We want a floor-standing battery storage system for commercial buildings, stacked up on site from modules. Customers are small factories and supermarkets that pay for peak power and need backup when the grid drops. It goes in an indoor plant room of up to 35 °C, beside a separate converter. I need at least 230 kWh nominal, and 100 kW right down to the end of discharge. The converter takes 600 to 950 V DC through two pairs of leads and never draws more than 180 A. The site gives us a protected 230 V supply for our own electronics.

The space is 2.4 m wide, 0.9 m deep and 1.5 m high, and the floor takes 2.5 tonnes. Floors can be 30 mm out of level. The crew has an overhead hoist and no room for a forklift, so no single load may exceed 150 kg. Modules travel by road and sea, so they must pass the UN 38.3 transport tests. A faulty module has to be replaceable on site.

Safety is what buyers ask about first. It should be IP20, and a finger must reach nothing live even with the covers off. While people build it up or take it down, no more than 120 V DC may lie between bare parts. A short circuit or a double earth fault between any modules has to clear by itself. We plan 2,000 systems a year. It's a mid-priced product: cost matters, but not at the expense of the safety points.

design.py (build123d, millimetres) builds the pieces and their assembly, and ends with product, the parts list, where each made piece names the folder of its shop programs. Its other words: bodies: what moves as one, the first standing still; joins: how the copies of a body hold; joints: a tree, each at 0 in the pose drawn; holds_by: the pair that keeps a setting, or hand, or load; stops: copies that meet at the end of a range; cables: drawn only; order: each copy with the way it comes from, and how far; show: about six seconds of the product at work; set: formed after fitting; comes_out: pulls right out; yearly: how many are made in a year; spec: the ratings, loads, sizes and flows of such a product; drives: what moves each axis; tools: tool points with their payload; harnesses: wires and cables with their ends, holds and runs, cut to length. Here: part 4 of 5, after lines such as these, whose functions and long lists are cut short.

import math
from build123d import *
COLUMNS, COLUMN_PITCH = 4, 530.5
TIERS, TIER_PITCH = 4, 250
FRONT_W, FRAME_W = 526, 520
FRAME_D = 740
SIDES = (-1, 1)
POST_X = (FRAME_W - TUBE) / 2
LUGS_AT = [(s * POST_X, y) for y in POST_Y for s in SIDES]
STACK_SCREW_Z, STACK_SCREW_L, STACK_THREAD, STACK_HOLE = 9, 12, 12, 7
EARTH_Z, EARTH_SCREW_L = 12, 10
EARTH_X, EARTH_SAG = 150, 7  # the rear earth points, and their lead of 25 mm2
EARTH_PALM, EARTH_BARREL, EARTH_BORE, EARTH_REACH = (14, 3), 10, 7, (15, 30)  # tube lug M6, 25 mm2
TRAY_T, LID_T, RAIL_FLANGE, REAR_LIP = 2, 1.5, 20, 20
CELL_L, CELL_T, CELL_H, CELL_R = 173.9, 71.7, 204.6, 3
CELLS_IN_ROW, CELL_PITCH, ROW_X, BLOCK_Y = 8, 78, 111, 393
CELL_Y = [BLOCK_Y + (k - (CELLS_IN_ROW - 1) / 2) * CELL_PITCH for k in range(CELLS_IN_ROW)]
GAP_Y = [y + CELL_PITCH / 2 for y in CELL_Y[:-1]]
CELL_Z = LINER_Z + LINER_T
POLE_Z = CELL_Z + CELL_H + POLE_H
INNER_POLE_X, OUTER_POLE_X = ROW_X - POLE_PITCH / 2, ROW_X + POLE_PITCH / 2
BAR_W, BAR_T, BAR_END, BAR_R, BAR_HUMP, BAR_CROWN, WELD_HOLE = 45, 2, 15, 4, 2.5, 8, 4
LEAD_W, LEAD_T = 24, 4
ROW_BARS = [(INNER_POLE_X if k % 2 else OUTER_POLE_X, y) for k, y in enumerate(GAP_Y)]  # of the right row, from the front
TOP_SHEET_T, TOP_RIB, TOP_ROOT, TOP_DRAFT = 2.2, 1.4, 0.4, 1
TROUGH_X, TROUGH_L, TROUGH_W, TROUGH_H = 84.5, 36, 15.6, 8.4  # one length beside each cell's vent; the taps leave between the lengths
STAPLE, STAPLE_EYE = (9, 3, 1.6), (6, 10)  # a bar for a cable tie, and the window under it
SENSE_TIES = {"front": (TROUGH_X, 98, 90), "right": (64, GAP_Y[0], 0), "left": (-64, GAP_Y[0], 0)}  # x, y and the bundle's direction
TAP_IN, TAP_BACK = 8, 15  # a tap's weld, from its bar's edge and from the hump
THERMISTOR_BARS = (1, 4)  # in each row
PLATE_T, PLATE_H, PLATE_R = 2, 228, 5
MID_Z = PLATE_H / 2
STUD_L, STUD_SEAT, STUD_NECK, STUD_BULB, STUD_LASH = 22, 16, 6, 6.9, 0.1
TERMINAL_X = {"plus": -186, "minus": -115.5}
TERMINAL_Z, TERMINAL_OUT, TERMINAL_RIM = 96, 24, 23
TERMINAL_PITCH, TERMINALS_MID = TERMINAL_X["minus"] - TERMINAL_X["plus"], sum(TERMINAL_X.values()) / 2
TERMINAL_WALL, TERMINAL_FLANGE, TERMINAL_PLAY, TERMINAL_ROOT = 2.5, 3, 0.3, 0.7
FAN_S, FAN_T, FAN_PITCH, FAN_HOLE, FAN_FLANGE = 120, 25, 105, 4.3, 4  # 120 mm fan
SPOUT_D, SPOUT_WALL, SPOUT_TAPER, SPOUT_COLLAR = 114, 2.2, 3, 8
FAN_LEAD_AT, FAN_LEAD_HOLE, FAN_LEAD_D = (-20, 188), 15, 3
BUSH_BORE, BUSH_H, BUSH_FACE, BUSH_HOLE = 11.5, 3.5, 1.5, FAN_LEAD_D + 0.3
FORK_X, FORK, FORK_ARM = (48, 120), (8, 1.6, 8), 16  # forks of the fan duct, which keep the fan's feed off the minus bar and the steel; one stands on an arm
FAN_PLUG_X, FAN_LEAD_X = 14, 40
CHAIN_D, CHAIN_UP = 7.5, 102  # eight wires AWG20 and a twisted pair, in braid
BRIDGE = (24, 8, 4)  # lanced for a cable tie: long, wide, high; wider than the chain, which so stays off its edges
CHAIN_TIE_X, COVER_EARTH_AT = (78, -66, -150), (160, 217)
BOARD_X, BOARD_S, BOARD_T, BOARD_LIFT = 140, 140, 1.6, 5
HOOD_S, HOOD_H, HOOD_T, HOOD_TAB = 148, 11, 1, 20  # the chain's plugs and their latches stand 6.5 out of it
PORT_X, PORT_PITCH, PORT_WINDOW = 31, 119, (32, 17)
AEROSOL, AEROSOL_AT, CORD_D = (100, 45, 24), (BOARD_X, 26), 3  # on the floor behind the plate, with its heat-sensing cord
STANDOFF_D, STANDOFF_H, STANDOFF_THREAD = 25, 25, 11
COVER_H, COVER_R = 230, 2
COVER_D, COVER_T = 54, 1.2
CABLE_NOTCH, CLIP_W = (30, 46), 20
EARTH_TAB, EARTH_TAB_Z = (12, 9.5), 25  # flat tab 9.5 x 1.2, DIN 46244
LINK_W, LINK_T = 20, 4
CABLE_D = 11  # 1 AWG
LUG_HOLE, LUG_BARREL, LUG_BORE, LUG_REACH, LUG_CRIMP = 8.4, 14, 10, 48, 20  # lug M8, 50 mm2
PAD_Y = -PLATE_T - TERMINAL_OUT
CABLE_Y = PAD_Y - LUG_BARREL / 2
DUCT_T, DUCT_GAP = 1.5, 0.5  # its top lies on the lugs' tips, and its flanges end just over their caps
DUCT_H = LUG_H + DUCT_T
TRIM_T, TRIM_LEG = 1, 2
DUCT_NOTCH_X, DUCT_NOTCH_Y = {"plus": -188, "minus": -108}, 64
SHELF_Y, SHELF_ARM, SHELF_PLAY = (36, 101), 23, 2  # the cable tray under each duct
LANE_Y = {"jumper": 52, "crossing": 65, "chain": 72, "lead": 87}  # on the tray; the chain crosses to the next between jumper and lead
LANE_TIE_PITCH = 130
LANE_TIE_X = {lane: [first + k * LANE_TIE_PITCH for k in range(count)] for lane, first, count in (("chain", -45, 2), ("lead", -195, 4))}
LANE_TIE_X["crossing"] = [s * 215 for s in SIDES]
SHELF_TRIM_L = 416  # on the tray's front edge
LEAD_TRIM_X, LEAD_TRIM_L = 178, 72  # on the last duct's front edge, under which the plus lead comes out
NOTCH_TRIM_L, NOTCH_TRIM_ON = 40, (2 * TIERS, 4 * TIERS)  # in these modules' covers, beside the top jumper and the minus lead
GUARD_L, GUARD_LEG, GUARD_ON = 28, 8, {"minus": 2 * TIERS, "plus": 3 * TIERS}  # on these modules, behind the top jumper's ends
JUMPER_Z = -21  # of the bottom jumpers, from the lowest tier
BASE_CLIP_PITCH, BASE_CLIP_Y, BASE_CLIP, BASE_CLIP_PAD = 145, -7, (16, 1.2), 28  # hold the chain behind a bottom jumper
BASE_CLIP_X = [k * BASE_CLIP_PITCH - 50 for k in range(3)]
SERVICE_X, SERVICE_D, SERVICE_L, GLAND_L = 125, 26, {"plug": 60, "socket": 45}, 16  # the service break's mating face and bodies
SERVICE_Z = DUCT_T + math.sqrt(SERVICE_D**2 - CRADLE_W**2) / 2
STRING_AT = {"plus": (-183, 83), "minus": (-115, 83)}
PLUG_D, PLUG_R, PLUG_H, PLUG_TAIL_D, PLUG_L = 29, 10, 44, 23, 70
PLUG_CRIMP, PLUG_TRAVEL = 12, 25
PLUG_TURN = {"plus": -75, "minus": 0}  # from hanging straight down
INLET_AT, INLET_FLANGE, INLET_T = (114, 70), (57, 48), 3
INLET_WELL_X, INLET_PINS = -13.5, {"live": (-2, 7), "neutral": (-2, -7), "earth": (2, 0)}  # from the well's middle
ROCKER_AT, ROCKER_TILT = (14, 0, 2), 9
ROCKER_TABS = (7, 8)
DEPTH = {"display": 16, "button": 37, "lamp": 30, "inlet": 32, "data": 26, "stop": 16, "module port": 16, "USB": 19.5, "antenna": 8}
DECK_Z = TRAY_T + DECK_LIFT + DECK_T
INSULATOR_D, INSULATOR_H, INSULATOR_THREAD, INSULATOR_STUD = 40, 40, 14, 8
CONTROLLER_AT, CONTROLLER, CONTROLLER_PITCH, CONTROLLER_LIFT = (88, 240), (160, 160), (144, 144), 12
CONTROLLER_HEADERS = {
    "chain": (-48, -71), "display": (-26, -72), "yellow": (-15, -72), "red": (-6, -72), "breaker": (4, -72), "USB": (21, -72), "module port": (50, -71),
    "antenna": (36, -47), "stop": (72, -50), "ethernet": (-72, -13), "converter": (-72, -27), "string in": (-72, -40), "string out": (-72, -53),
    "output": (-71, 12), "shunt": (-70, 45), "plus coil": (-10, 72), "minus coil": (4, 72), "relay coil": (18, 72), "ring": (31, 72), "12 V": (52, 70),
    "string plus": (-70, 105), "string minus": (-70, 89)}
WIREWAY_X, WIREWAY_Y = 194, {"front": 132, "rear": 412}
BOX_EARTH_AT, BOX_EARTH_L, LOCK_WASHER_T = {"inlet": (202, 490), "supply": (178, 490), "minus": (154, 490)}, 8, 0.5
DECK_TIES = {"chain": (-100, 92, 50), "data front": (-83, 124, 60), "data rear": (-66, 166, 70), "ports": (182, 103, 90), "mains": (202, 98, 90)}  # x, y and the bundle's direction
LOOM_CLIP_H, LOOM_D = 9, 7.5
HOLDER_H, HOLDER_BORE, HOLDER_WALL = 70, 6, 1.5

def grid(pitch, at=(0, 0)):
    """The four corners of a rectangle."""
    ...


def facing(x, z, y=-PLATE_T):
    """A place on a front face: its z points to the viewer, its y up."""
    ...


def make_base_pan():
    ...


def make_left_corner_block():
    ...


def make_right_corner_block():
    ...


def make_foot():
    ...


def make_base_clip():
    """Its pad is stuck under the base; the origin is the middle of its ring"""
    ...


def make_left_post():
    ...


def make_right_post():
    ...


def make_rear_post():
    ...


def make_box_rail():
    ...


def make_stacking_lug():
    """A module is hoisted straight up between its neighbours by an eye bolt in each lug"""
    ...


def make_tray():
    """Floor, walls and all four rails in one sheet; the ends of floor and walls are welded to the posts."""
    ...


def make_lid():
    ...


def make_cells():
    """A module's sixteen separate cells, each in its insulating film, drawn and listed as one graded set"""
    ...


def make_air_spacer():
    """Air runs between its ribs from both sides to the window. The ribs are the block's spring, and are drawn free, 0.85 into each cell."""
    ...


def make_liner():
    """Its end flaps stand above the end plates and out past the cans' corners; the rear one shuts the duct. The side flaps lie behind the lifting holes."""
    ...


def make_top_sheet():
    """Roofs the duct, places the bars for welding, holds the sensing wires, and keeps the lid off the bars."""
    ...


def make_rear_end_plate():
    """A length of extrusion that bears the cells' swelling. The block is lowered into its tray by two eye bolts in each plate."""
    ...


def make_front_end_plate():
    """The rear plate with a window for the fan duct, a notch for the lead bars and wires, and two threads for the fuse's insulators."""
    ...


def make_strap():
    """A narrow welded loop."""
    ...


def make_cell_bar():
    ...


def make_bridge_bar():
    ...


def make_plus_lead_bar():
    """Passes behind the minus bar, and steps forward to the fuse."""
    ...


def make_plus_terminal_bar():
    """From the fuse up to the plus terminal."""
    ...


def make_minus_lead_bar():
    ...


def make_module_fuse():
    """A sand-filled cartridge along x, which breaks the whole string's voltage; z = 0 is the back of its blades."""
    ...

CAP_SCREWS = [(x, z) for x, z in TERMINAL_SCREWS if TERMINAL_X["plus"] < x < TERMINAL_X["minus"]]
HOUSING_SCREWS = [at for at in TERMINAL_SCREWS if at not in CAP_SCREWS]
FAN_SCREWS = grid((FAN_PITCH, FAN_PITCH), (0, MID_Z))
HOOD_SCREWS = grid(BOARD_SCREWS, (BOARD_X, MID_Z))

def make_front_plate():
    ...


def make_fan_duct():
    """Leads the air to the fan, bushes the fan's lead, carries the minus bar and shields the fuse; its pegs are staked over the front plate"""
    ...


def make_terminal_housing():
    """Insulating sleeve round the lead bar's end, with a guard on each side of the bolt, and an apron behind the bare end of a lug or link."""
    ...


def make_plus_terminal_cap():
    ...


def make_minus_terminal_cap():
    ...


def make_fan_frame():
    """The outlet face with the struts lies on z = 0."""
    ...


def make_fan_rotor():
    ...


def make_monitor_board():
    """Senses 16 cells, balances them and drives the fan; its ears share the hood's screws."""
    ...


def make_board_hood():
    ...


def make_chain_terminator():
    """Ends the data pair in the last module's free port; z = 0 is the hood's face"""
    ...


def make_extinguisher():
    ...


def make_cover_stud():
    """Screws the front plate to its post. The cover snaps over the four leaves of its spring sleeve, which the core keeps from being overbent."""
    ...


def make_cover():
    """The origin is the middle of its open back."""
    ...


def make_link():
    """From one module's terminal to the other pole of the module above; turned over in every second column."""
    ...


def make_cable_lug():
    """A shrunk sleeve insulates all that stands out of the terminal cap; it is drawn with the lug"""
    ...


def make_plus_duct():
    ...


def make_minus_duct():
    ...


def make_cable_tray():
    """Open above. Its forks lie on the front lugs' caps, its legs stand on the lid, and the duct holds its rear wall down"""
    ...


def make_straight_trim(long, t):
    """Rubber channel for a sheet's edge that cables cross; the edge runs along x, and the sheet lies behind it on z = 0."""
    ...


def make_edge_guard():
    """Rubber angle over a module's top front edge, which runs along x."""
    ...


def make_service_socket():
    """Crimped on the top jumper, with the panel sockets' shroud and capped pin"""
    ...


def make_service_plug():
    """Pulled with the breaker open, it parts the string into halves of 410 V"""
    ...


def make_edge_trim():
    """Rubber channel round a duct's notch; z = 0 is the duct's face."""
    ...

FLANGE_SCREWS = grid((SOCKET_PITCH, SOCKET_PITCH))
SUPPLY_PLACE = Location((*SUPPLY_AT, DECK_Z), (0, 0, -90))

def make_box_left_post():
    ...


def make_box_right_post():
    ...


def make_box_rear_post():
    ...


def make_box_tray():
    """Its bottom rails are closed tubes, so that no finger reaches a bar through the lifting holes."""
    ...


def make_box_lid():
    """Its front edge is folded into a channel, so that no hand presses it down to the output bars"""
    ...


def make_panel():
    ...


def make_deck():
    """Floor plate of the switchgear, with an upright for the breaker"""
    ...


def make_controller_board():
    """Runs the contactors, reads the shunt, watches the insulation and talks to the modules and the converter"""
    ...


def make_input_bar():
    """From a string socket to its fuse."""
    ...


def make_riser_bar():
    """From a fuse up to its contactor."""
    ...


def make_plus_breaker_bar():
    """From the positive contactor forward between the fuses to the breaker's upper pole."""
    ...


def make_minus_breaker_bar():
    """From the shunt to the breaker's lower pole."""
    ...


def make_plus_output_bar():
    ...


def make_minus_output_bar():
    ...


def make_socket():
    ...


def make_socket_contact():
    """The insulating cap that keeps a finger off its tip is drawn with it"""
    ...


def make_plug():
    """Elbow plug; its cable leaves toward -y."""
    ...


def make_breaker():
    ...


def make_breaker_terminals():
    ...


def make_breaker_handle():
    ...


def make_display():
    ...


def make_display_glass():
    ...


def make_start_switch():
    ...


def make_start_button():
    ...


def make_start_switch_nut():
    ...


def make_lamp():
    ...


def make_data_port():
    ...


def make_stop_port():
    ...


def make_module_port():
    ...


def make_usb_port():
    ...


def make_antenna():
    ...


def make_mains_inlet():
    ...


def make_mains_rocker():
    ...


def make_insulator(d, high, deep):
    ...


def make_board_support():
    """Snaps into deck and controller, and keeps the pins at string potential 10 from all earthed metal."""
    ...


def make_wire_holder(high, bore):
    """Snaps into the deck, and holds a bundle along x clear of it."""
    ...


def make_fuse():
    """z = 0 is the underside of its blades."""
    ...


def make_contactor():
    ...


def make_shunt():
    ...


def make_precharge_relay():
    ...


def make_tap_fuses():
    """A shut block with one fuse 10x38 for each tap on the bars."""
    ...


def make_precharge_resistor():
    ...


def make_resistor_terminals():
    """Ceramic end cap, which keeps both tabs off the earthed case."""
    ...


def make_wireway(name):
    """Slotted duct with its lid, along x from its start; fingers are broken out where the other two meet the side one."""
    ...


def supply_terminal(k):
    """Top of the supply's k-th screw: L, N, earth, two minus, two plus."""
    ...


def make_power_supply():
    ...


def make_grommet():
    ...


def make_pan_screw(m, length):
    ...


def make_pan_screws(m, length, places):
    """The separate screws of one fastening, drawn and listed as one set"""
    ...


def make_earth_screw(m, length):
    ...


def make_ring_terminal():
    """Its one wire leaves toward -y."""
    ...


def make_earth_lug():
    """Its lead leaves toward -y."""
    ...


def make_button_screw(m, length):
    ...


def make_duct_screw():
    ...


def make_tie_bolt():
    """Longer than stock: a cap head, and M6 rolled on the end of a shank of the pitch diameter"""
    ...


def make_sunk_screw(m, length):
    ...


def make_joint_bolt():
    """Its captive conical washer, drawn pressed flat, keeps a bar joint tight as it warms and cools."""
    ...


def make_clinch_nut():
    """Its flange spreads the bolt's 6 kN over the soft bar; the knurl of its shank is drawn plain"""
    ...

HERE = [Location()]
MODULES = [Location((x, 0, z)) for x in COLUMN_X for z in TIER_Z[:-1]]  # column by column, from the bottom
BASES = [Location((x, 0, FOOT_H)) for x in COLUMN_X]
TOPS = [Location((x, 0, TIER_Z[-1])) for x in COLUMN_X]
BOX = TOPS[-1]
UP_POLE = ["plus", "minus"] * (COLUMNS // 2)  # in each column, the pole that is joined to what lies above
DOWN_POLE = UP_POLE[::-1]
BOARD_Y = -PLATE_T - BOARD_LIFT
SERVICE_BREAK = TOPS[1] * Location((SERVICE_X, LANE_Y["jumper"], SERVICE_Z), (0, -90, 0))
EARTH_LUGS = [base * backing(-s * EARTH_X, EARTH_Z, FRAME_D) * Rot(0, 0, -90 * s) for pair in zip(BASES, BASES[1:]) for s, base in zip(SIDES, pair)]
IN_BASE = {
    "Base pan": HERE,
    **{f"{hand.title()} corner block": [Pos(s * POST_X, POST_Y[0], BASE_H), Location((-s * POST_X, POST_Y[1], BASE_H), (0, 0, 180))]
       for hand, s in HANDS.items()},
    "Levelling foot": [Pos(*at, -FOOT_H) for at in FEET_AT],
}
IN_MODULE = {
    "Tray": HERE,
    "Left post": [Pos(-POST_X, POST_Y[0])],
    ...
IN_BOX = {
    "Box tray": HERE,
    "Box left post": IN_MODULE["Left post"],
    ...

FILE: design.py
IN_STACK = {
    "Plus duct": [TOPS[0], TOPS[2]],
    "Minus duct": [TOPS[1]],
    "Cable tray": TOPS[:-1],
    "Tray trim": [top * Pos(0, SHELF_Y[0]) for top in TOPS[:-1]],
    "Base clip": [module * Pos(x, BASE_CLIP_Y, JUMPER_Z) for module in MODULES[::2 * TIERS] for x in BASE_CLIP_X],
    "Service socket": [SERVICE_BREAK],
    "Service plug": [SERVICE_BREAK],
    "Earth lug": EARTH_LUGS,
    "Earth screw": [lug * Pos(0, 0, EARTH_PALM[1]) for lug in EARTH_LUGS],
    "Duct screw": [top * Pos(*at, DUCT_H) for top in TOPS[:-1] for at in LUGS_AT],
    "Edge trim": [top * notch for top, pole in zip(TOPS[:-1], UP_POLE)
                  for notch in (facing(DUCT_NOTCH_X[pole], 0, 0), *[Location((s * FRAME_W / 2, DUCT_NOTCH_Y), (90, 90 * s, 0)) for s in SIDES])][:-1],
    "Lead trim": [TOPS[-2] * Location((LEAD_TRIM_X, DUCT_T, DUCT_GAP), (90, 0, 0))],  # the lead leaves here, and not by the notch beside the box
    "Notch trim": [MODULES[n - 1] * Location((TERMINAL_X["minus"] + CABLE_NOTCH[0] / 2, -PLATE_T - CABLE_NOTCH[1] / 2, MID_Z + COVER_H / 2 - COVER_T), -90)
                   for n in NOTCH_TRIM_ON],
    "Edge guard": [MODULES[n - 1] * Pos(TERMINAL_X[pole], -PLATE_T, PLATE_H) for pole, n in GUARD_ON.items()],
    "Chain terminator": [MODULES[TIERS - 1] * facing(BOARD_X + PORT_X, MID_Z + PORT_PITCH / 2, BOARD_Y - BOARD_T - HOOD_H)],
    "Link": [MODULES[c * TIERS + k] * facing(TERMINAL_X[pole], TERMINAL_Z, PAD_Y - LINK_T / 2) * Rot(0, 180 * (c % 2), 0)
             for c, pole in enumerate(UP_POLE) for k in range(TIERS - 1)],
    "Cable lug": [MODULES[c * TIERS + k] * facing(TERMINAL_X[poles[c]], TERMINAL_Z, PAD_Y) * Rot(0, 0, turn)
                  for c in range(COLUMNS) for k, poles, turn in ((0, DOWN_POLE, 180), (TIERS - 1, UP_POLE, 0))],
    **{f"{pole.title()} terminal cap": [module * facing(TERMINALS_MID, TERMINAL_Z, -PLATE_T - TERMINAL_FLANGE)
                                        for m, module in enumerate(MODULES) if UP_POLE[m // TIERS] == pole] for pole in TERMINAL_X},
}
PLACES = {name: [unit * place for unit in units for place in places]
          for units, table in ((BASES, IN_BASE), (MODULES, IN_MODULE), ([BOX], IN_BOX), (HERE, IN_STACK)) for name, places in table.items()}


def placed(name, piece):
    return [place * piece for place in PLACES[name]]


if __name__ == "__main__":
    assembly = Compound(children=[
        *placed("Base pan", make_base_pan()),  # Base pan
        *placed("Left corner block", make_left_corner_block()),  # Left corner block
        *placed("Right corner block", make_right_corner_block()),  # Right corner block
        *placed("Levelling foot", make_foot()),  # Levelling foot
        *placed("Earth lug", make_earth_lug()),  # Earth lug
        *placed("Earth screw", make_earth_screw(6, EARTH_SCREW_L)),  # Earth screw
        *placed("Base clip", make_base_clip()),  # Base clip
        *placed("Tray", make_tray()),  # Tray
        *placed("Left post", make_left_post()),  # Left post
        *placed("Right post", make_right_post()),  # Right post
        *placed("Rear post", make_rear_post()),  # Rear post
        *placed("Stacking lug", make_stacking_lug()),  # Stacking lug
        *placed("Cells", make_cells()),  # Cells
        *placed("Air spacer", make_air_spacer()),  # Air spacer
        *placed("Liner", make_liner()),  # Liner
        *placed("Front end plate", make_front_end_plate()),  # Front end plate
        *placed("Rear end plate", make_rear_end_plate()),  # Rear end plate
        *placed("Strap", make_strap()),  # Strap
        *placed("Top sheet", make_top_sheet()),  # Top sheet

        *placed("Cell bar", make_cell_bar()),  # Cell bar
        *placed("Bridge bar", make_bridge_bar()),  # Bridge bar
        *placed("Plus lead bar", make_plus_lead_bar()),  # Plus lead bar
        *placed("Minus lead bar", make_minus_lead_bar()),  # Minus lead bar
        *placed("Fuse insulator", make_insulator(STANDOFF_D, STANDOFF_H, STANDOFF_THREAD)),  # Fuse insulator
        *placed("Module fuse", make_module_fuse()),  # Module fuse
        *placed("Plus terminal bar", make_plus_terminal_bar()),  # Plus terminal bar
        *placed("Module fuse bolt", make_joint_bolt()),  # Module fuse bolt
        *placed("Terminal nut", make_clinch_nut()),  # Terminal nut
        *placed("Front plate", make_front_plate()),  # Front plate
        *placed("Fan duct", make_fan_duct()),  # Fan duct
        *placed("Plus terminal housing", make_terminal_housing()),  # Plus terminal housing
        *placed("Minus terminal housing", make_terminal_housing()),  # Minus terminal housing
        *placed("Housing screw", make_pan_screws(4, 8, HOUSING_SCREWS)),  # Housing screw
        *placed("Fan frame", make_fan_frame()),  # Fan frame
        *placed("Fan rotor", make_fan_rotor()),  # Fan rotor
        *placed("Fan screw", make_pan_screws(4, 30, FAN_SCREWS)),  # Fan screw
        *placed("Monitor board", make_monitor_board()),  # Monitor board
        *placed("Board hood", make_board_hood()),  # Board hood
        *placed("Hood screw", make_pan_screws(4, 8, HOOD_SCREWS)),  # Hood screw
        *placed("Cover earth screw", make_earth_screw(4, BOX_EARTH_L)),  # Cover earth screw
        *placed("Extinguisher", make_extinguisher()),  # Extinguisher
        *placed("Cover stud", make_cover_stud()),  # Cover stud
        *placed("Lid", make_lid()),  # Lid
        *placed("Tie bolt", make_tie_bolt()),  # Tie bolt
        *placed("Stack screw", make_earth_screw(5, STACK_SCREW_L)),  # Stack screw
        *placed("Terminal bolt", make_joint_bolt()),  # Terminal bolt
        *placed("Cover", make_cover()),  # Cover
        *placed("Box tray", make_box_tray()),  # Box tray
        *placed("Box left post", make_box_left_post()),  # Box left post
        *placed("Box right post", make_box_right_post()),  # Box right post
        *placed("Box rear post", make_box_rear_post()),  # Box rear post
        *placed("Box rail", make_box_rail()),  # Box rail
        *placed("Grommet", make_grommet()),  # Grommet
        *placed("Deck", make_deck()),  # Deck
        *placed("Deck screw", make_pan_screw(4, 8)),  # Deck screw
        *placed("Box earth screw", make_earth_screw(4, BOX_EARTH_L)),  # Box earth screw
        *placed("Insulator", make_insulator(INSULATOR_D, INSULATOR_H, INSULATOR_THREAD)),  # Insulator
        *placed("Breaker", make_breaker()),  # Breaker
        *placed("Breaker terminals", make_breaker_terminals()),  # Breaker terminals
        *placed("Breaker handle", make_breaker_handle()),  # Breaker handle
        *placed("Breaker screw", make_pan_screw(5, 10)),  # Breaker screw
        *placed("Contactor", make_contactor()),  # Contactor
        *placed("Contactor screw", make_pan_screw(5, 12)),  # Contactor screw
        *placed("Precharge relay", make_precharge_relay()),  # Precharge relay
        *placed("Precharge resistor", make_precharge_resistor()),  # Precharge resistor
        *placed("Resistor terminals", make_resistor_terminals()),  # Resistor terminals
        *placed("Tap fuses", make_tap_fuses()),  # Tap fuses
        *placed("Precharge screw", make_pan_screw(4, 8)),  # Precharge screw
        *placed("Power supply", make_power_supply()),  # Power supply
        *placed("Supply screw", make_pan_screw(3, 6)),  # Supply screw
        *placed("Controller board", make_controller_board()),  # Controller board
        *placed("Board support", make_board_support()),  # Board support
        *placed("Wire holder", make_wire_holder(HOLDER_H, HOLDER_BORE)),  # Wire holder
        *placed("Loom clip", make_wire_holder(LOOM_CLIP_H, LOOM_D)),  # Loom clip
        *placed("Input bar", make_input_bar()),  # Input bar
        *placed("Riser bar", make_riser_bar()),  # Riser bar
        *placed("Fuse", make_fuse()),  # Fuse
        *placed("Fuse bolt", make_joint_bolt()),  # Fuse bolt
        *placed("Plus breaker bar", make_plus_breaker_bar()),  # Plus breaker bar
        *placed("Minus breaker bar", make_minus_breaker_bar()),  # Minus breaker bar
        *placed("Shunt nut", make_clinch_nut()),  # Shunt nut
        *placed("Shunt", make_shunt()),  # Shunt
        *placed("Plus output bar", make_plus_output_bar()),  # Plus output bar
        *placed("Minus output bar", make_minus_output_bar()),  # Minus output bar
        *placed("Tap terminal", make_ring_terminal()),  # Tap terminal
        *placed("Contactor bolt", make_joint_bolt()),  # Contactor bolt
        *placed("Shunt bolt", make_joint_bolt()),  # Shunt bolt
        *placed("Breaker bolt", make_joint_bolt()),  # Breaker bolt
        *placed("Socket bolt", make_joint_bolt()),  # Socket bolt
        *placed("Front wireway", make_wireway("front")),  # Front wireway
        *placed("Rear wireway", make_wireway("rear")),  # Rear wireway
        *placed("Side wireway", make_wireway("side")),  # Side wireway
        *placed("Panel", make_panel()),  # Panel
        *placed("Panel screw", make_button_screw(4, 8)),  # Panel screw
        *placed("Plus socket", make_socket()),  # Plus socket
        *placed("Minus socket", make_socket()),  # Minus socket
        *placed("Socket contact", make_socket_contact()),  # Socket contact
        *placed("Socket screw", make_pan_screws(3, 6, FLANGE_SCREWS)),  # Socket screw
        *placed("Display", make_display()),  # Display
        *placed("Display glass", make_display_glass()),  # Display glass
        *placed("Start switch", make_start_switch()),  # Start switch
        *placed("Start button", make_start_button()),  # Start button
        *placed("Start switch nut", make_start_switch_nut()),  # Start switch nut
        *placed("Yellow lamp", make_lamp()),  # Yellow lamp
        *placed("Red lamp", make_lamp()),  # Red lamp
        *placed("Data port", make_data_port()),  # Data port
        *placed("Stop port", make_stop_port()),  # Stop port
        *placed("Module port", make_module_port()),  # Module port
        *placed("USB port", make_usb_port()),  # USB port
        *placed("USB screw", make_pan_screw(3, 6)),  # USB screw
        *placed("Antenna", make_antenna()),  # Antenna
        *placed("Mains inlet", make_mains_inlet()),  # Mains inlet
        *placed("Mains rocker", make_mains_rocker()),  # Mains rocker
        *placed("Inlet screw", make_sunk_screw(3, 8)),  # Inlet screw
        *placed("Box lid", make_box_lid()),  # Box lid
        *placed("Box lid screw", make_button_screw(4, 8)),  # Box lid screw
        *placed("Box stack screw", make_button_screw(5, STACK_SCREW_L)),  # Box stack screw
        *placed("Plus plug", make_plug()),  # Plus plug
        *placed("Minus plug", make_plug()),  # Minus plug
        *placed("Plus duct", make_plus_duct()),  # Plus duct
        *placed("Minus duct", make_minus_duct()),  # Minus duct
        *placed("Cable tray", make_cable_tray()),  # Cable tray
        *placed("Tray trim", make_straight_trim(SHELF_TRIM_L, DUCT_T)),  # Tray trim
        *placed("Service socket", make_service_socket()),  # Service socket
        *placed("Service plug", make_service_plug()),  # Service plug
        *placed("Duct screw", make_duct_screw()),  # Duct screw
        *placed("Edge trim", make_edge_trim()),  # Edge trim
        *placed("Lead trim", make_straight_trim(LEAD_TRIM_L, DUCT_T)),  # Lead trim
        *placed("Notch trim", make_straight_trim(NOTCH_TRIM_L, COVER_T)),  # Notch trim
        *placed("Edge guard", make_edge_guard()),  # Edge guard
        *placed("Chain terminator", make_chain_terminator()),  # Chain terminator
        *placed("Link", make_link()),  # Link
        *placed("Cable lug", make_cable_lug()),  # Cable lug
        *placed("Plus terminal cap", make_plus_terminal_cap()),  # Plus terminal cap
        *placed("Minus terminal cap", make_minus_terminal_cap()),  # Minus terminal cap
        *placed("Cap screw", make_pan_screws(4, 10, CAP_SCREWS)),  # Cap screw
    ])


# Wiring. A harness is given in the frame of its module, base or box. In a run, a number is the free length to the next end or hold,
# and a point is where the fitter leads it.

UP, DOWN, FRONT, BACK, LEFT, RIGHT = [0, 0, 1], [0, 0, -1], [0, -1, 0], [0, 1, 0], [-1, 0, 0], [1, 0, 0]
ALL = range(len(MODULES))


def on(unit, *points):
    return [unit.position + Vector(p) for p in points]


def heading(turn):
    """The level direction so many degrees from +x."""
    return [round(f(math.radians(turn)), 3) for f in (math.cos, math.sin)] + [0]


def end(copy, by, at, out, **words):
    return {"on": copy, "by": by, "at": at, "out": out, **words}


def tie(copy, at, along):
    return {"tie": copy, "at": at, "along": along}


def clipped(copy, at, along):
    return {"by": copy, "at": at, "along": along}


def breakout(at, along):
    return {"at": at, "along": along}


def run(*via, cover=None, duct=None, dressed=False):
    return {key: value for key, value in {"via": via, "cover": cover, "in": duct, "dressed": dressed}.items() if value}


def harness(name, unit, after, ends, holds, runs, wires=(), cables=()):
    def place(point):
        return [round(v, 2) for v in on(unit, point)[0]]

    def moved(nodes):
        return {key: {word: place(value) if word == "at" else {pin: place(at) for pin, at in value.items()} if word == "pins" else value
                      for word, value in node.items()} for key, node in nodes.items()}

    return {"name": name, "after": after, "ends": moved(ends), "holds": moved(holds), "wires": list(wires), "cables": list(cables),
            "runs": [{**way, "via": [step if isinstance(step, (str, int)) else place(step) for step in way["via"]]} for way in runs]}


def single_lead(name, unit, after, first, second, way, net, *wire, holds=None, **words):
    """One wire from end to end."""
    return harness(name, unit, after, {"a": first, "b": second}, holds or {}, [run("a", *way, "b", **words)], [[net, "a.1", "b.1", *wire]])


# Wiring of a module

SENSE_WIRE, SENSOR_WIRE = "AWG22 1000 V", "AWG26 1000 V"  # the cells float at up to 934 V from the case
BALANCE_AMPS, MONITOR_AMPS, FAN_AMPS = 0.12, 0.05, 0.3
FAN_CORES = [("TACHO", "yellow", 0.005), ("GND", "black", FAN_AMPS), ("FAN", "red", FAN_AMPS)]
SHEET_Z = CELL_Z + CELL_H + TOP_SHEET_T


def sensing_harness(m):
    """17 taps, the board's supply and four thermistors. Each wire is crimped in a nickel tab with a fusible neck, which is welded to its bar;
    a thermistor is potted in a tab of its own. The three tails are plugged while the front plate is held off, and let the board be drawn forward."""
    n, cells = m + 1, 2 * CELLS_IN_ROW
    sheet, board, z, tied = f"Top sheet-{n}", f"Monitor board-{n}", SHEET_Z + 3.3, SHEET_Z + STAPLE[2] + 3.3
    bar_top, cross, lead_y = POLE_Z + BAR_T, GAP_Y[0], CELL_Y[0] + BAR_END - 4
    ends = {"taps": {"board": board, "ref": "J1"}, "thermistors": {"board": board, "ref": "J2"}, "supply": {"board": board, "ref": "BT1"},
            "bar0": end(f"Minus lead bar-{n}", "weld", (INNER_POLE_X, lead_y, POLE_Z + LEAD_T + 0.8), BACK, row=RIGHT, pitch=4),
            f"bar{cells}": end(f"Plus lead bar-{n}", "weld", (-INNER_POLE_X, lead_y, POLE_Z + LEAD_T + 0.8), BACK, row=RIGHT, pitch=4),
            f"bar{CELLS_IN_ROW}": end(f"Bridge bar-{n}", "weld", (INNER_POLE_X + BAR_END - TAP_IN, CELL_Y[-1] - TAP_BACK, bar_top + 0.8), RIGHT)}
    holds = {name: tie(sheet, (x, y, tied + 1.5 * (name == "front")), heading(turn)) for name, (x, y, turn) in SENSE_TIES.items()}
    holds |= {"tails": breakout((107, 34, 186), DOWN), "plus": breakout((TAP_BACK - INNER_POLE_X, cross, z), LEFT)}
    runs = [run("front", 90, (TROUGH_X + 4, 62, tied), "tails", cover="braid"),
            run("tails", 150, (112, 34, 110), (100, 30, 92), (86, 20, 108), "taps"),
            run("tails", 110, (110, 36, 150), (124, 36, 136), (134, 32, 150), (129, 16, 163), "thermistors"),
            run("tails", 110, (105, 28, 150), (94, 24, 134), (83, 24, 148), (85, 14, 163), "supply"),
            run("front", 73, (TROUGH_X - 2, cross - 14, z), "right"), run("right", 35, "bar0"),
            run("right", 99, "plus"), run("plus", 33, f"bar{cells}"), run("plus", 30, "left")]
    wires = [[f"TAP{k}", f"bar{k}.1", f"taps.{k + 1}", f"{SENSE_WIRE} white", BALANCE_AMPS] for k in range(cells + 1)]
    wires += [["MODULE", f"bar{cells}.2", "supply.1", f"{SENSE_WIRE} red", MONITOR_AMPS], ["VSS", "bar0.2", "supply.2", f"{SENSE_WIRE} black", MONITOR_AMPS]]
    bars, sensors = iter(copies("Cell bar", m)), []
    for s, last in zip(SIDES, ("left", "front")):
        for k, (x, y) in enumerate(ROW_BARS):
            tap, outer = k + 1 if s > 0 else cells - 1 - k, x > TROUGH_X
            inward = -1 if outer else 1
            ends[f"bar{tap}"] = end(next(bars), "weld", (s * (x + inward * (BAR_W / 2 - TAP_IN)), y + TAP_BACK, bar_top + 0.8), [s * inward, 0, 0], row=BACK, pitch=4)
            branch = [80 if outer else 27]
            if s < 0 and k == 0:
                branch = [94]
            elif s < 0 and y == GAP_Y[-1]:
                branch = [148, (-TROUGH_X, y - CELL_PITCH / 2, z), (-ROW_X, y + TAP_BACK - 3, z)]
            else:
                holds[f"y{tap}"] = breakout((s * TROUGH_X, y, z), BACK)
                trunk = {"front": [61], "left": [90, (5 - TROUGH_X, cross + 6, z), (-TROUGH_X, cross + 24, z)]}.get(last, [CELL_PITCH])
                runs.append(run(last, *trunk, f"y{tap}"))
                last = f"y{tap}"
            runs.append(run(last, *branch, f"bar{tap}"))
            if k in THERMISTOR_BARS:
                sensors.append(tap)
    runs.append(run(last, 42, f"bar{CELLS_IN_ROW}"))
    wires += [[net, f"bar{tap}.{j + 2}", f"thermistors.{2 * k + j + 1}", f"{SENSOR_WIRE} black", 0.001]
              for k, tap in enumerate(sensors) for j, net in enumerate((f"NTC{k}", "VSS"))]
    return harness(f"Sensing {n}", MODULES[m], f"@minus lead {n}", ends, holds, runs, wires)


def fan_harnesses(m):
    """The fan's own lead unplugs before the front plate. Its feed passes the bush, and has a loop at the board."""
    n, (x, z), y = m + 1, FAN_LEAD_AT, -PLATE_T - FAN_T / 2
    duct, pair = f"Fan duct-{n}", (FAN_PLUG_X, y, z + 4)
    root = (FAN_LEAD_X, y, MID_Z + math.sqrt((FAN_S / 2) ** 2 - FAN_LEAD_X**2))

    def cores(first, second):
        return [[net, f"{first}.{pin}", f"{second}.{pin}", f"AWG26 {colour}", amps] for pin, (net, colour, amps) in enumerate(FAN_CORES, 1)]

    return [
        harness(f"Fan lead {n}", MODULES[m], f"Fan screw-{n}",
                {"fan": end(f"Fan frame-{n}", "lead", root, [0.5, 0, 0.866], row=BACK),
                 "pair": {"by": "JST SM 3", "at": pair, "out": RIGHT, "row": UP, "mates": f"Fan feed {n}.pair"}}, {},
                [run("fan", 45, "pair", cover="sleeve")], cores("fan", "pair")),
        harness(f"Fan feed {n}", MODULES[m], f"Fan screw-{n}",
                {"pair": {"by": "JST SM 3", "at": pair, "out": LEFT, "row": UP, "mates": f"Fan lead {n}.pair"},
                 "board": {"board": f"Monitor board-{n}", "ref": "J5", "fitted_in_place": True}},
                {"bush": clipped(duct, (x, BUSH_FACE / 2 - BUSH_H, z), BACK),
                 **{name: clipped(duct, (at, SPOUT_WALL + 2.5, z), RIGHT) for name, at in zip(("fork", "arm"), FORK_X)}},
                [run("pair", 30, "bush", 75, "fork", FORK_X[1] - FORK_X[0], "arm", 132, (183, 22, 181), (192, 26, 152), "board", cover="sleeve")], cores("pair", "board"))]


def cover_earth(m):
    """From a screw of its own on a masked seat to the cover's tab; the cover comes off by a hand's length before the receptacle is pulled."""
    n, (x, z) = m + 1, COVER_EARTH_AT
    tab = (POST_X - CLIP_W / 2 - EARTH_TAB[0], -PLATE_T - STUD_SEAT - COVER_T / 2, EARTH_TAB_Z)
    return single_lead(f"Cover earth {n}", MODULES[m], f"Cover earth screw-{n}",
                       end(f"Front plate-{n}", "ring M4", (x, -PLATE_T, z), RIGHT, row=FRONT), end(f"Cover-{n}", "spade 9.5", tab, LEFT),
                       [255, (202, -22, 210), (220, -38, 160), (210, -40, 80), (188, -26, 38)], "PE", "4 mm2 flex green-yellow")


def module_harnesses(m):
    return [sensing_harness(m), *fan_harnesses(m), cover_earth(m)]


def sensing_cord(module):
    """The extinguisher's heat cord: round the fan duct, under the minus bar, over the sensing wires and back between the two rows of cell vents."""
    x, y, low = AEROSOL_AT[0] - AEROSOL[0] / 2, AEROSOL_AT[1] + 12, TRAY_T + AEROSOL[2] / 2
    beside, over, top = SPOUT_D / 2 + 15, MID_Z + SPOUT_D / 2 + 15, SHEET_Z + CORD_D / 2
    r, hop = 3.5 * CORD_D, (25, 7.5)
    through = [((x, y, low), LEFT), ((beside + r, y, low), LEFT), ((beside, y, low + r), UP), ((beside, y, over - r), UP), ((beside - r, y, over), LEFT),
               ((r, y, over), LEFT), ((0, y, over + r), UP), ((0, y, top - r), UP), ((0, y + r, top), BACK), ((0, GAP_Y[0] - hop[0], top), BACK),
               ((0, GAP_Y[0], top + hop[1]), BACK), ((0, GAP_Y[0] + hop[0], top), BACK), ((0, GAP_Y[-1], top), BACK)]
    return {"d": CORD_D, "finish": "#d9531e plastic", "through": [["frame", [round(v, 2) for v in on(module, at)[0]], way] for at, way in through]}


# Cables that are laid on site

STRING_AMPS, STRING_CABLE = 180, "AWG1 silicone 1000 V"
MODULE_AMPS = 0.305  # from the chain's 12 V
CHAIN_PINS, CHAIN_PAIR = {("+12V", "red"): (1, 2, 3, 4), ("GND", "black"): (7, 8, 9, 10)}, (("P", "6", "white"), ("N", "12", "blue"))
CHAIN_ORDER = [m for c in reversed(range(COLUMNS)) for m in ALL[c * TIERS:(c + 1) * TIERS][::-1 if c % 2 else 1]]  # from the box
ON_TRAY = {lane: DUCT_T + (CABLE_D if lane == "lead" else CHAIN_D) / 2 for lane in LANE_TIE_X}


def tray_ties(lane, c, xs=None):
    """The ties of a lane on a column's tray, from the left."""
    return {f"{lane}{c + 1}{'abcd'[k]}": tie(f"Cable tray-{c + 1}", *on(TOPS[c], (x, LANE_Y[lane], ON_TRAY[lane])), RIGHT)
            for k, x in enumerate(xs or LANE_TIE_X[lane])}


def lug_end(c, s):
    """The cable lug at the bottom (-1) or top (1) of a column."""
    pole, m = (UP_POLE[c], (c + 1) * TIERS - 1) if s > 0 else (DOWN_POLE[c], c * TIERS)
    bar = dict(zip(TERMINAL_X, TERMINAL_BARS))[pole]
    return end(f"{bar}-{m + 1}", "ring M8", *on(MODULES[m], (TERMINAL_X[pole], CABLE_Y, TERMINAL_Z + s * (LUG_REACH - LUG_CRIMP))),
               [0, 0, s], drawn=f"Cable lug-{2 * c + 1 + (s > 0)}", amps=200, mm2=50)


def plug_end(pole):
    (x, z), turn = STRING_AT[pole], math.radians(PLUG_TURN[pole])
    tail = [round(math.sin(turn), 3), 0, round(-math.cos(turn), 3)]
    return end(f"{pole.title()} plug-1", "mould", *on(BOX, Vector(x, CABLE_Y, z) + Vector(tail) * (PLUG_L - PLUG_CRIMP)), tail,
               after=f"{pole.title()} plug-1", amps=200, mm2=50)


def service_end(half):
    s = -1 if half == "plug" else 1
    return end(f"Service {half}-1", "mould", *on(TOPS[1], (SERVICE_X + s * (SERVICE_L[half] + GLAND_L - PLUG_CRIMP), LANE_Y["jumper"], SERVICE_Z)), [s, 0, 0],
               after=f"Service {half}-1", amps=200, mm2=50)


def string_cables():
    """Each is crimped in its lugs or plugs on the bench; a plug's gland grips the cable."""
    plus, minus = TERMINAL_X.values()
    between, cover_top = COLUMN_PITCH / 2, MID_Z + COVER_H / 2 - TIER_PITCH
    gate, step = (between, DUCT_NOTCH_Y + 12, ON_TRAY["lead"]), LANE_TIE_PITCH
    lead_ties = tray_ties("lead", 0, LANE_TIE_X["lead"][1:]) | tray_ties("lead", 1) | tray_ties("lead", 2, LANE_TIE_X["lead"][:-1])

    def cable(name, after, first, second, way, net, colour="red", **words):
        return single_lead(name, HERE[0], after, first, second, way, net, f"{STRING_CABLE} {colour}", STRING_AMPS, **words)

    return [
        harness("Plus lead", HERE[0], "Cable lug-2", {"a": lug_end(0, 1), "b": plug_end("plus")}, lead_ties, [
            run("a", 316, *on(TOPS[0], (plus - 7, CABLE_Y + 7, 9), (-168, 36, 13), (-125, LANE_Y["lead"], ON_TRAY["lead"])), "lead1a", dressed=True),
            run("lead1a", step, "lead1b", step, "lead1c", 143, *on(TOPS[0], gate), "lead2a", step, "lead2b", step, "lead2c", step, "lead2d",
                143, *on(TOPS[1], gate), "lead3a", step, "lead3b", step, "lead3c",
                312, *on(TOPS[2], (125, 80, 8), (168, 36, 9), (196, -2, -12), (232, -28, -4), (260, CABLE_Y, 42)), "b")],
            [["B+", "a.1", "b.1", f"{STRING_CABLE} red", STRING_AMPS]]),
        *[cable(f"Bottom jumper {c // 2 + 1}", f"Cable lug-{2 * c + 3}", lug_end(c, -1), lug_end(c + 1, -1),
                [608, *on(MODULES[c * TIERS], (minus, CABLE_Y, JUMPER_Z), (COLUMN_PITCH + plus, CABLE_Y, JUMPER_Z))], f"S{c + 1}", dressed=True) for c in (0, 2)],
        cable("Top jumper, plug side", "Cable lug-4", lug_end(1, 1), service_end("plug"),
              [326, *on(TOPS[1], (minus + 2, CABLE_Y + 2, cover_top - 6), (-104, 0, 8), (-70, 42, 10))], "S2"),
        cable("Top jumper, socket side", "Cable lug-6", lug_end(2, 1), service_end("socket"),
              [353, *on(TOPS[2], (plus + 2, CABLE_Y + 7, 9), (-200, LANE_Y["jumper"] + 2, SERVICE_Z))], "S2", dressed=True),
        cable("Minus lead", "Cable lug-8", lug_end(3, 1), plug_end("minus"),
              [157, *on(BOX, (minus, CABLE_Y + 15, cover_top - 26))], "B-", "black")]


def chain_conductors(first, second, amps):
    """12 V on four wires a pole, and the data pair. first, second: an end, and its board's name for the pair."""
    (a, line_a), (b, line_b) = first, second
    wires = [[net, f"{a}.{pin}", f"{b}.{pin}", f"AWG20 {colour}", round(amps / len(pins), 2)] for (net, colour), pins in CHAIN_PINS.items() for pin in pins]
    cores = [[">".join(dict.fromkeys((line_a + leg, line_b + leg))), pin, pin, colour, 0.02] for leg, pin, colour in CHAIN_PAIR]
    return wires, [{"kind": "2x0.22 twisted pair", "d": 2.8, "from": a, "to": b, "cores": cores}]


def chain_port(m, s):
    """A module's lower (-1) or upper (1) port: its end, its ties, and the way along the front plate to the link or jumper."""
    pole, z, edge = (UP_POLE if s > 0 or m % TIERS else DOWN_POLE)[m // TIERS], MID_Z + s * PORT_PITCH / 2, MID_Z + s * CHAIN_UP
    name, xs = f"m{m + 1}", [x for x in CHAIN_TIE_X if x > TERMINAL_X[pole]]
    ties = {name + letter: tie(f"Front plate-{m + 1}", *on(MODULES[m], (x, -PLATE_T - BRIDGE[2] - CHAIN_D / 2, edge)), RIGHT) for letter, x in zip("abc", xs)}
    ways = [[130, *on(MODULES[m], (BOARD_X + PORT_X - 16, -41, z + s * 11), (BOARD_X - 18, -24, edge - s * 8))], *[[a - b] for a, b in zip(xs, xs[1:])]]
    plug = {"board": f"Monitor board-{m + 1}", "ref": "J3" if s > 0 else "J4", "keyed": "marker sleeves; the lead is wired one to one, and works either way round"}
    return (name, "LINEH" if s > 0 else "LINEL"), plug, ties, [name, *[step for way, hold in zip(ways, ties) for step in (*way, hold)]]

def chain_leads():
    """From board to board, behind the links and jumpers. They are laid before these"""
    plus, minus = TERMINAL_X.values()
    tied, gap = -PLATE_T - BRIDGE[2] - CHAIN_D / 2, MID_Z + TIER_PITCH / 2

    def lead(first, second, way, holds=None):
        (a, plug_a, ties_a, way_a), (b, plug_b, ties_b, way_b) = chain_port(*first), chain_port(*second)
        k = max(CHAIN_ORDER.index(m) for m, _ in (first, second))
        return harness(f"Chain {k + 1}", HERE[0], "Base clip-1", {a[0]: plug_a, b[0]: plug_b}, ties_a | ties_b | (holds or {}),
                       [run(*way_a, *way, *way_b[::-1], cover="braid")], *chain_conductors(a, b, (len(ALL) - k) * MODULE_AMPS))

    leads = [lead((m, 1), (m + 1, -1),
                  [{"plus": 100, "minus": 127}[pole], *on(MODULES[m], *[(TERMINAL_X[pole] + x, tied, gap + z) for x, z in ((7, -16), (0, 0), (7, 16))])])
             for c, pole in enumerate(UP_POLE) for m in ALL[c * TIERS:(c + 1) * TIERS - 1]]
    for m, clips in zip(ALL[::2 * TIERS], shares("Base clip", 2)):
        holds = {name: clipped(clip, *on(MODULES[m], (x, BASE_CLIP_Y, JUMPER_Z)), RIGHT) for name, clip, x in zip(("near", "middle", "far"), clips, BASE_CLIP_X)}
        rise = COLUMN_PITCH + plus
        leads.append(lead((m, -1), (m + TIERS, -1), [
            125, *on(MODULES[m], (minus + 6, tied, 7), (minus + 2, tied, -5), (minus + 12, BASE_CLIP_Y, -18)), "near", BASE_CLIP_PITCH, "middle", BASE_CLIP_PITCH, "far",
            150, *on(MODULES[m], (rise - 30, BASE_CLIP_Y, JUMPER_Z), (rise - 2, tied, -5))], holds))
    low = ON_TRAY["chain"] + TRIM_T
    leads.append(lead((2 * TIERS - 1, 1), (3 * TIERS - 1, 1), [
        190, *on(TOPS[1], (minus, tied, -20), (minus - 3, 8, 2), (minus + 3, 40, low)), "chain2a", LANE_TIE_PITCH, "chain2b",
        131, *on(TOPS[1], (170, LANE_Y["chain"], low)), "crossing2a", 102, *on(TOPS[1], (COLUMN_PITCH / 2, LANE_Y["crossing"], 13)), "crossing3a",
        137, *on(TOPS[2], (plus + 2, 38, low), (plus + 4, 8, -6), (plus + 8, tied, -22))],
        tray_ties("chain", 1) | tray_ties("crossing", 1, LANE_TIE_X["crossing"][1:]) | tray_ties("crossing", 2, LANE_TIE_X["crossing"][:1])))
    return leads


def earth_leads():
    """25 mm2 along the rear bonds each base to the next, and outlasts a module's fuse; the site's earth lands on a front point"""
    x, y = EARTH_X + EARTH_REACH[1], FRAME_D + EARTH_BARREL / 2 + 0.1
    return [single_lead(f"Base earth {c + 1}", base, "Earth lug-1",
                        *[end(f"Base pan-{c + k + 1}", "ring M6", (at, y, EARTH_Z), out, drawn=f"Earth lug-{2 * c + k + 1}", mm2=25)
                          for k, (at, out) in enumerate(((x, RIGHT), (COLUMN_PITCH - x, LEFT)))],
                        [175, (COLUMN_PITCH / 2, y, EARTH_Z - EARTH_SAG)], "PE", "25 mm2 flex green-yellow") for c, base in enumerate(BASES[:-1])]


def site_harnesses():
    return earth_leads() + chain_leads() + string_cables()


# Wiring of the control box

CONTROLLER_REFS = {name: f"J{k}" for k, name in enumerate((
    "12 V", "stop", "plus coil", "minus coil", "relay coil", "yellow", "red", "ring", "breaker", "display", "USB", "converter", "string in", "string out",
    "ethernet", "chain", "module port", "shunt", "output", "string plus", "string minus"), 1)}
ON_DECK, IN_CASE = "Wire holder-1", "Socket bolt-1"  # laid on the deck at the bench, or once the panel is on and before the lid
FRONT_LANE, REAR_LANE = WIREWAY_Y.values()
LOW_LANE, HIGH_LANE = DECK_Z + 18, DECK_Z + 46
FEED_AMPS, MAINS_AMPS = 7, 3


def header(name, **words):
    return {"board": "Controller board-1", "ref": CONTROLLER_REFS[name], **words}


def labelled(name):
    return header(name, keyed="a printed marker sleeve, and the place of its breakout")


def over_header(name, z, x=0, y=0):
    return CONTROLLER_AT[0] + CONTROLLER_HEADERS[name][0] + x, CONTROLLER_AT[1] + CONTROLLER_HEADERS[name][1] + y, z


def behind(part, at, tab=(0, 0)):
    return at[0] + tab[0], DEPTH[part] - PLATE_T, at[1] + tab[1]


def supply_screw(k):
    return end("Power supply-1", "fork M3.5", (SUPPLY_PLACE * Pos(supply_terminal(k))).position - (0, 0, 2.5), FRONT, row=UP)


def deck_earth(name):
    return end("Deck-1", "ring M4", (*BOX_EARTH_AT[name], DECK_Z), FRONT, row=UP)


def deck_tie(name, d):
    x, y, turn = DECK_TIES[name]
    return tie("Deck-1", (x, y, DECK_Z + d / 2), heading(turn))


def mains_harnesses():
    """The cores run in a sleeve, low in the outer corner of the ducts. Each earth wire has a screw of its own."""
    brown, blue, earth = (f"1.5 mm2 flex {colour}" for colour in ("brown", "blue", "green-yellow"))
    pins = {core: behind("inlet", (INLET_AT[0] + INLET_WELL_X, INLET_AT[1]), at) for core, at in INLET_PINS.items()}
    neutral_in, live_in, neutral_out, live_out = (behind("inlet", INLET_AT, tab) for tab in grid(ROCKER_TABS, ROCKER_AT))
    x, y = WIREWAY_X + 12, REAR_LANE + 10

    def tab(at):
        return end("Mains inlet-1", "spade 4.8", at, BACK)

    return [
        single_lead("Live link", BOX, "Inlet screw-1", tab(pins["live"]), tab(live_in), [50, (112, 58, 80)], "L", brown, MAINS_AMPS),
        single_lead("Neutral link", BOX, "Inlet screw-1", tab(pins["neutral"]), tab(neutral_in), [50, (112, 58, 60)], "N", blue, MAINS_AMPS),
        harness("Mains", BOX, IN_CASE,
                {"live": tab(live_out), "neutral": tab(neutral_out), "earth": tab(pins["earth"]), "L": supply_screw(0), "N": supply_screw(1), "stud": deck_earth("inlet")},
                {"inlet": breakout((150, 66, 66), RIGHT), "front": deck_tie("mains", 7),
                 "rear": breakout((x, 392, LOW_LANE), BACK), "supply": breakout((80, y, LOW_LANE), LEFT)},
                [run("live", 35, "inlet"), run("neutral", 35, "inlet"), run("earth", 75, (112, 68, 70), "inlet"),
                 run("inlet", 96, (x - 16, 70, 42), "front", cover="sleeve"),
                 run("front", 297, (x, 122, DECK_Z + 10), (x, 170, LOW_LANE), "rear", cover="sleeve", duct="Side wireway-1"),
                 run("rear", 138, (x - 24, y, LOW_LANE), "supply", cover="sleeve", duct="Rear wireway-1"), run("rear", 95, "stud"),
                 run("supply", 78, (44, 434, LOW_LANE), "L"), run("supply", 58, (64, 434, LOW_LANE), "N")],
                [["L1", "live.1", "L.1", brown, MAINS_AMPS], ["N1", "neutral.1", "N.1", blue, MAINS_AMPS], ["PE", "earth.1", "stud.1", earth]]),
        single_lead("Supply earth", BOX, ON_DECK, supply_screw(2), deck_earth("supply"), [148, (82, 448, 22), (162, 449, 15)], "PE", earth),
        single_lead("Minus bond", BOX, ON_DECK, supply_screw(4), deck_earth("minus"), [95, (98, 455, 20), (142, 457, 15)], "GND", "1.5 mm2 flex black")]
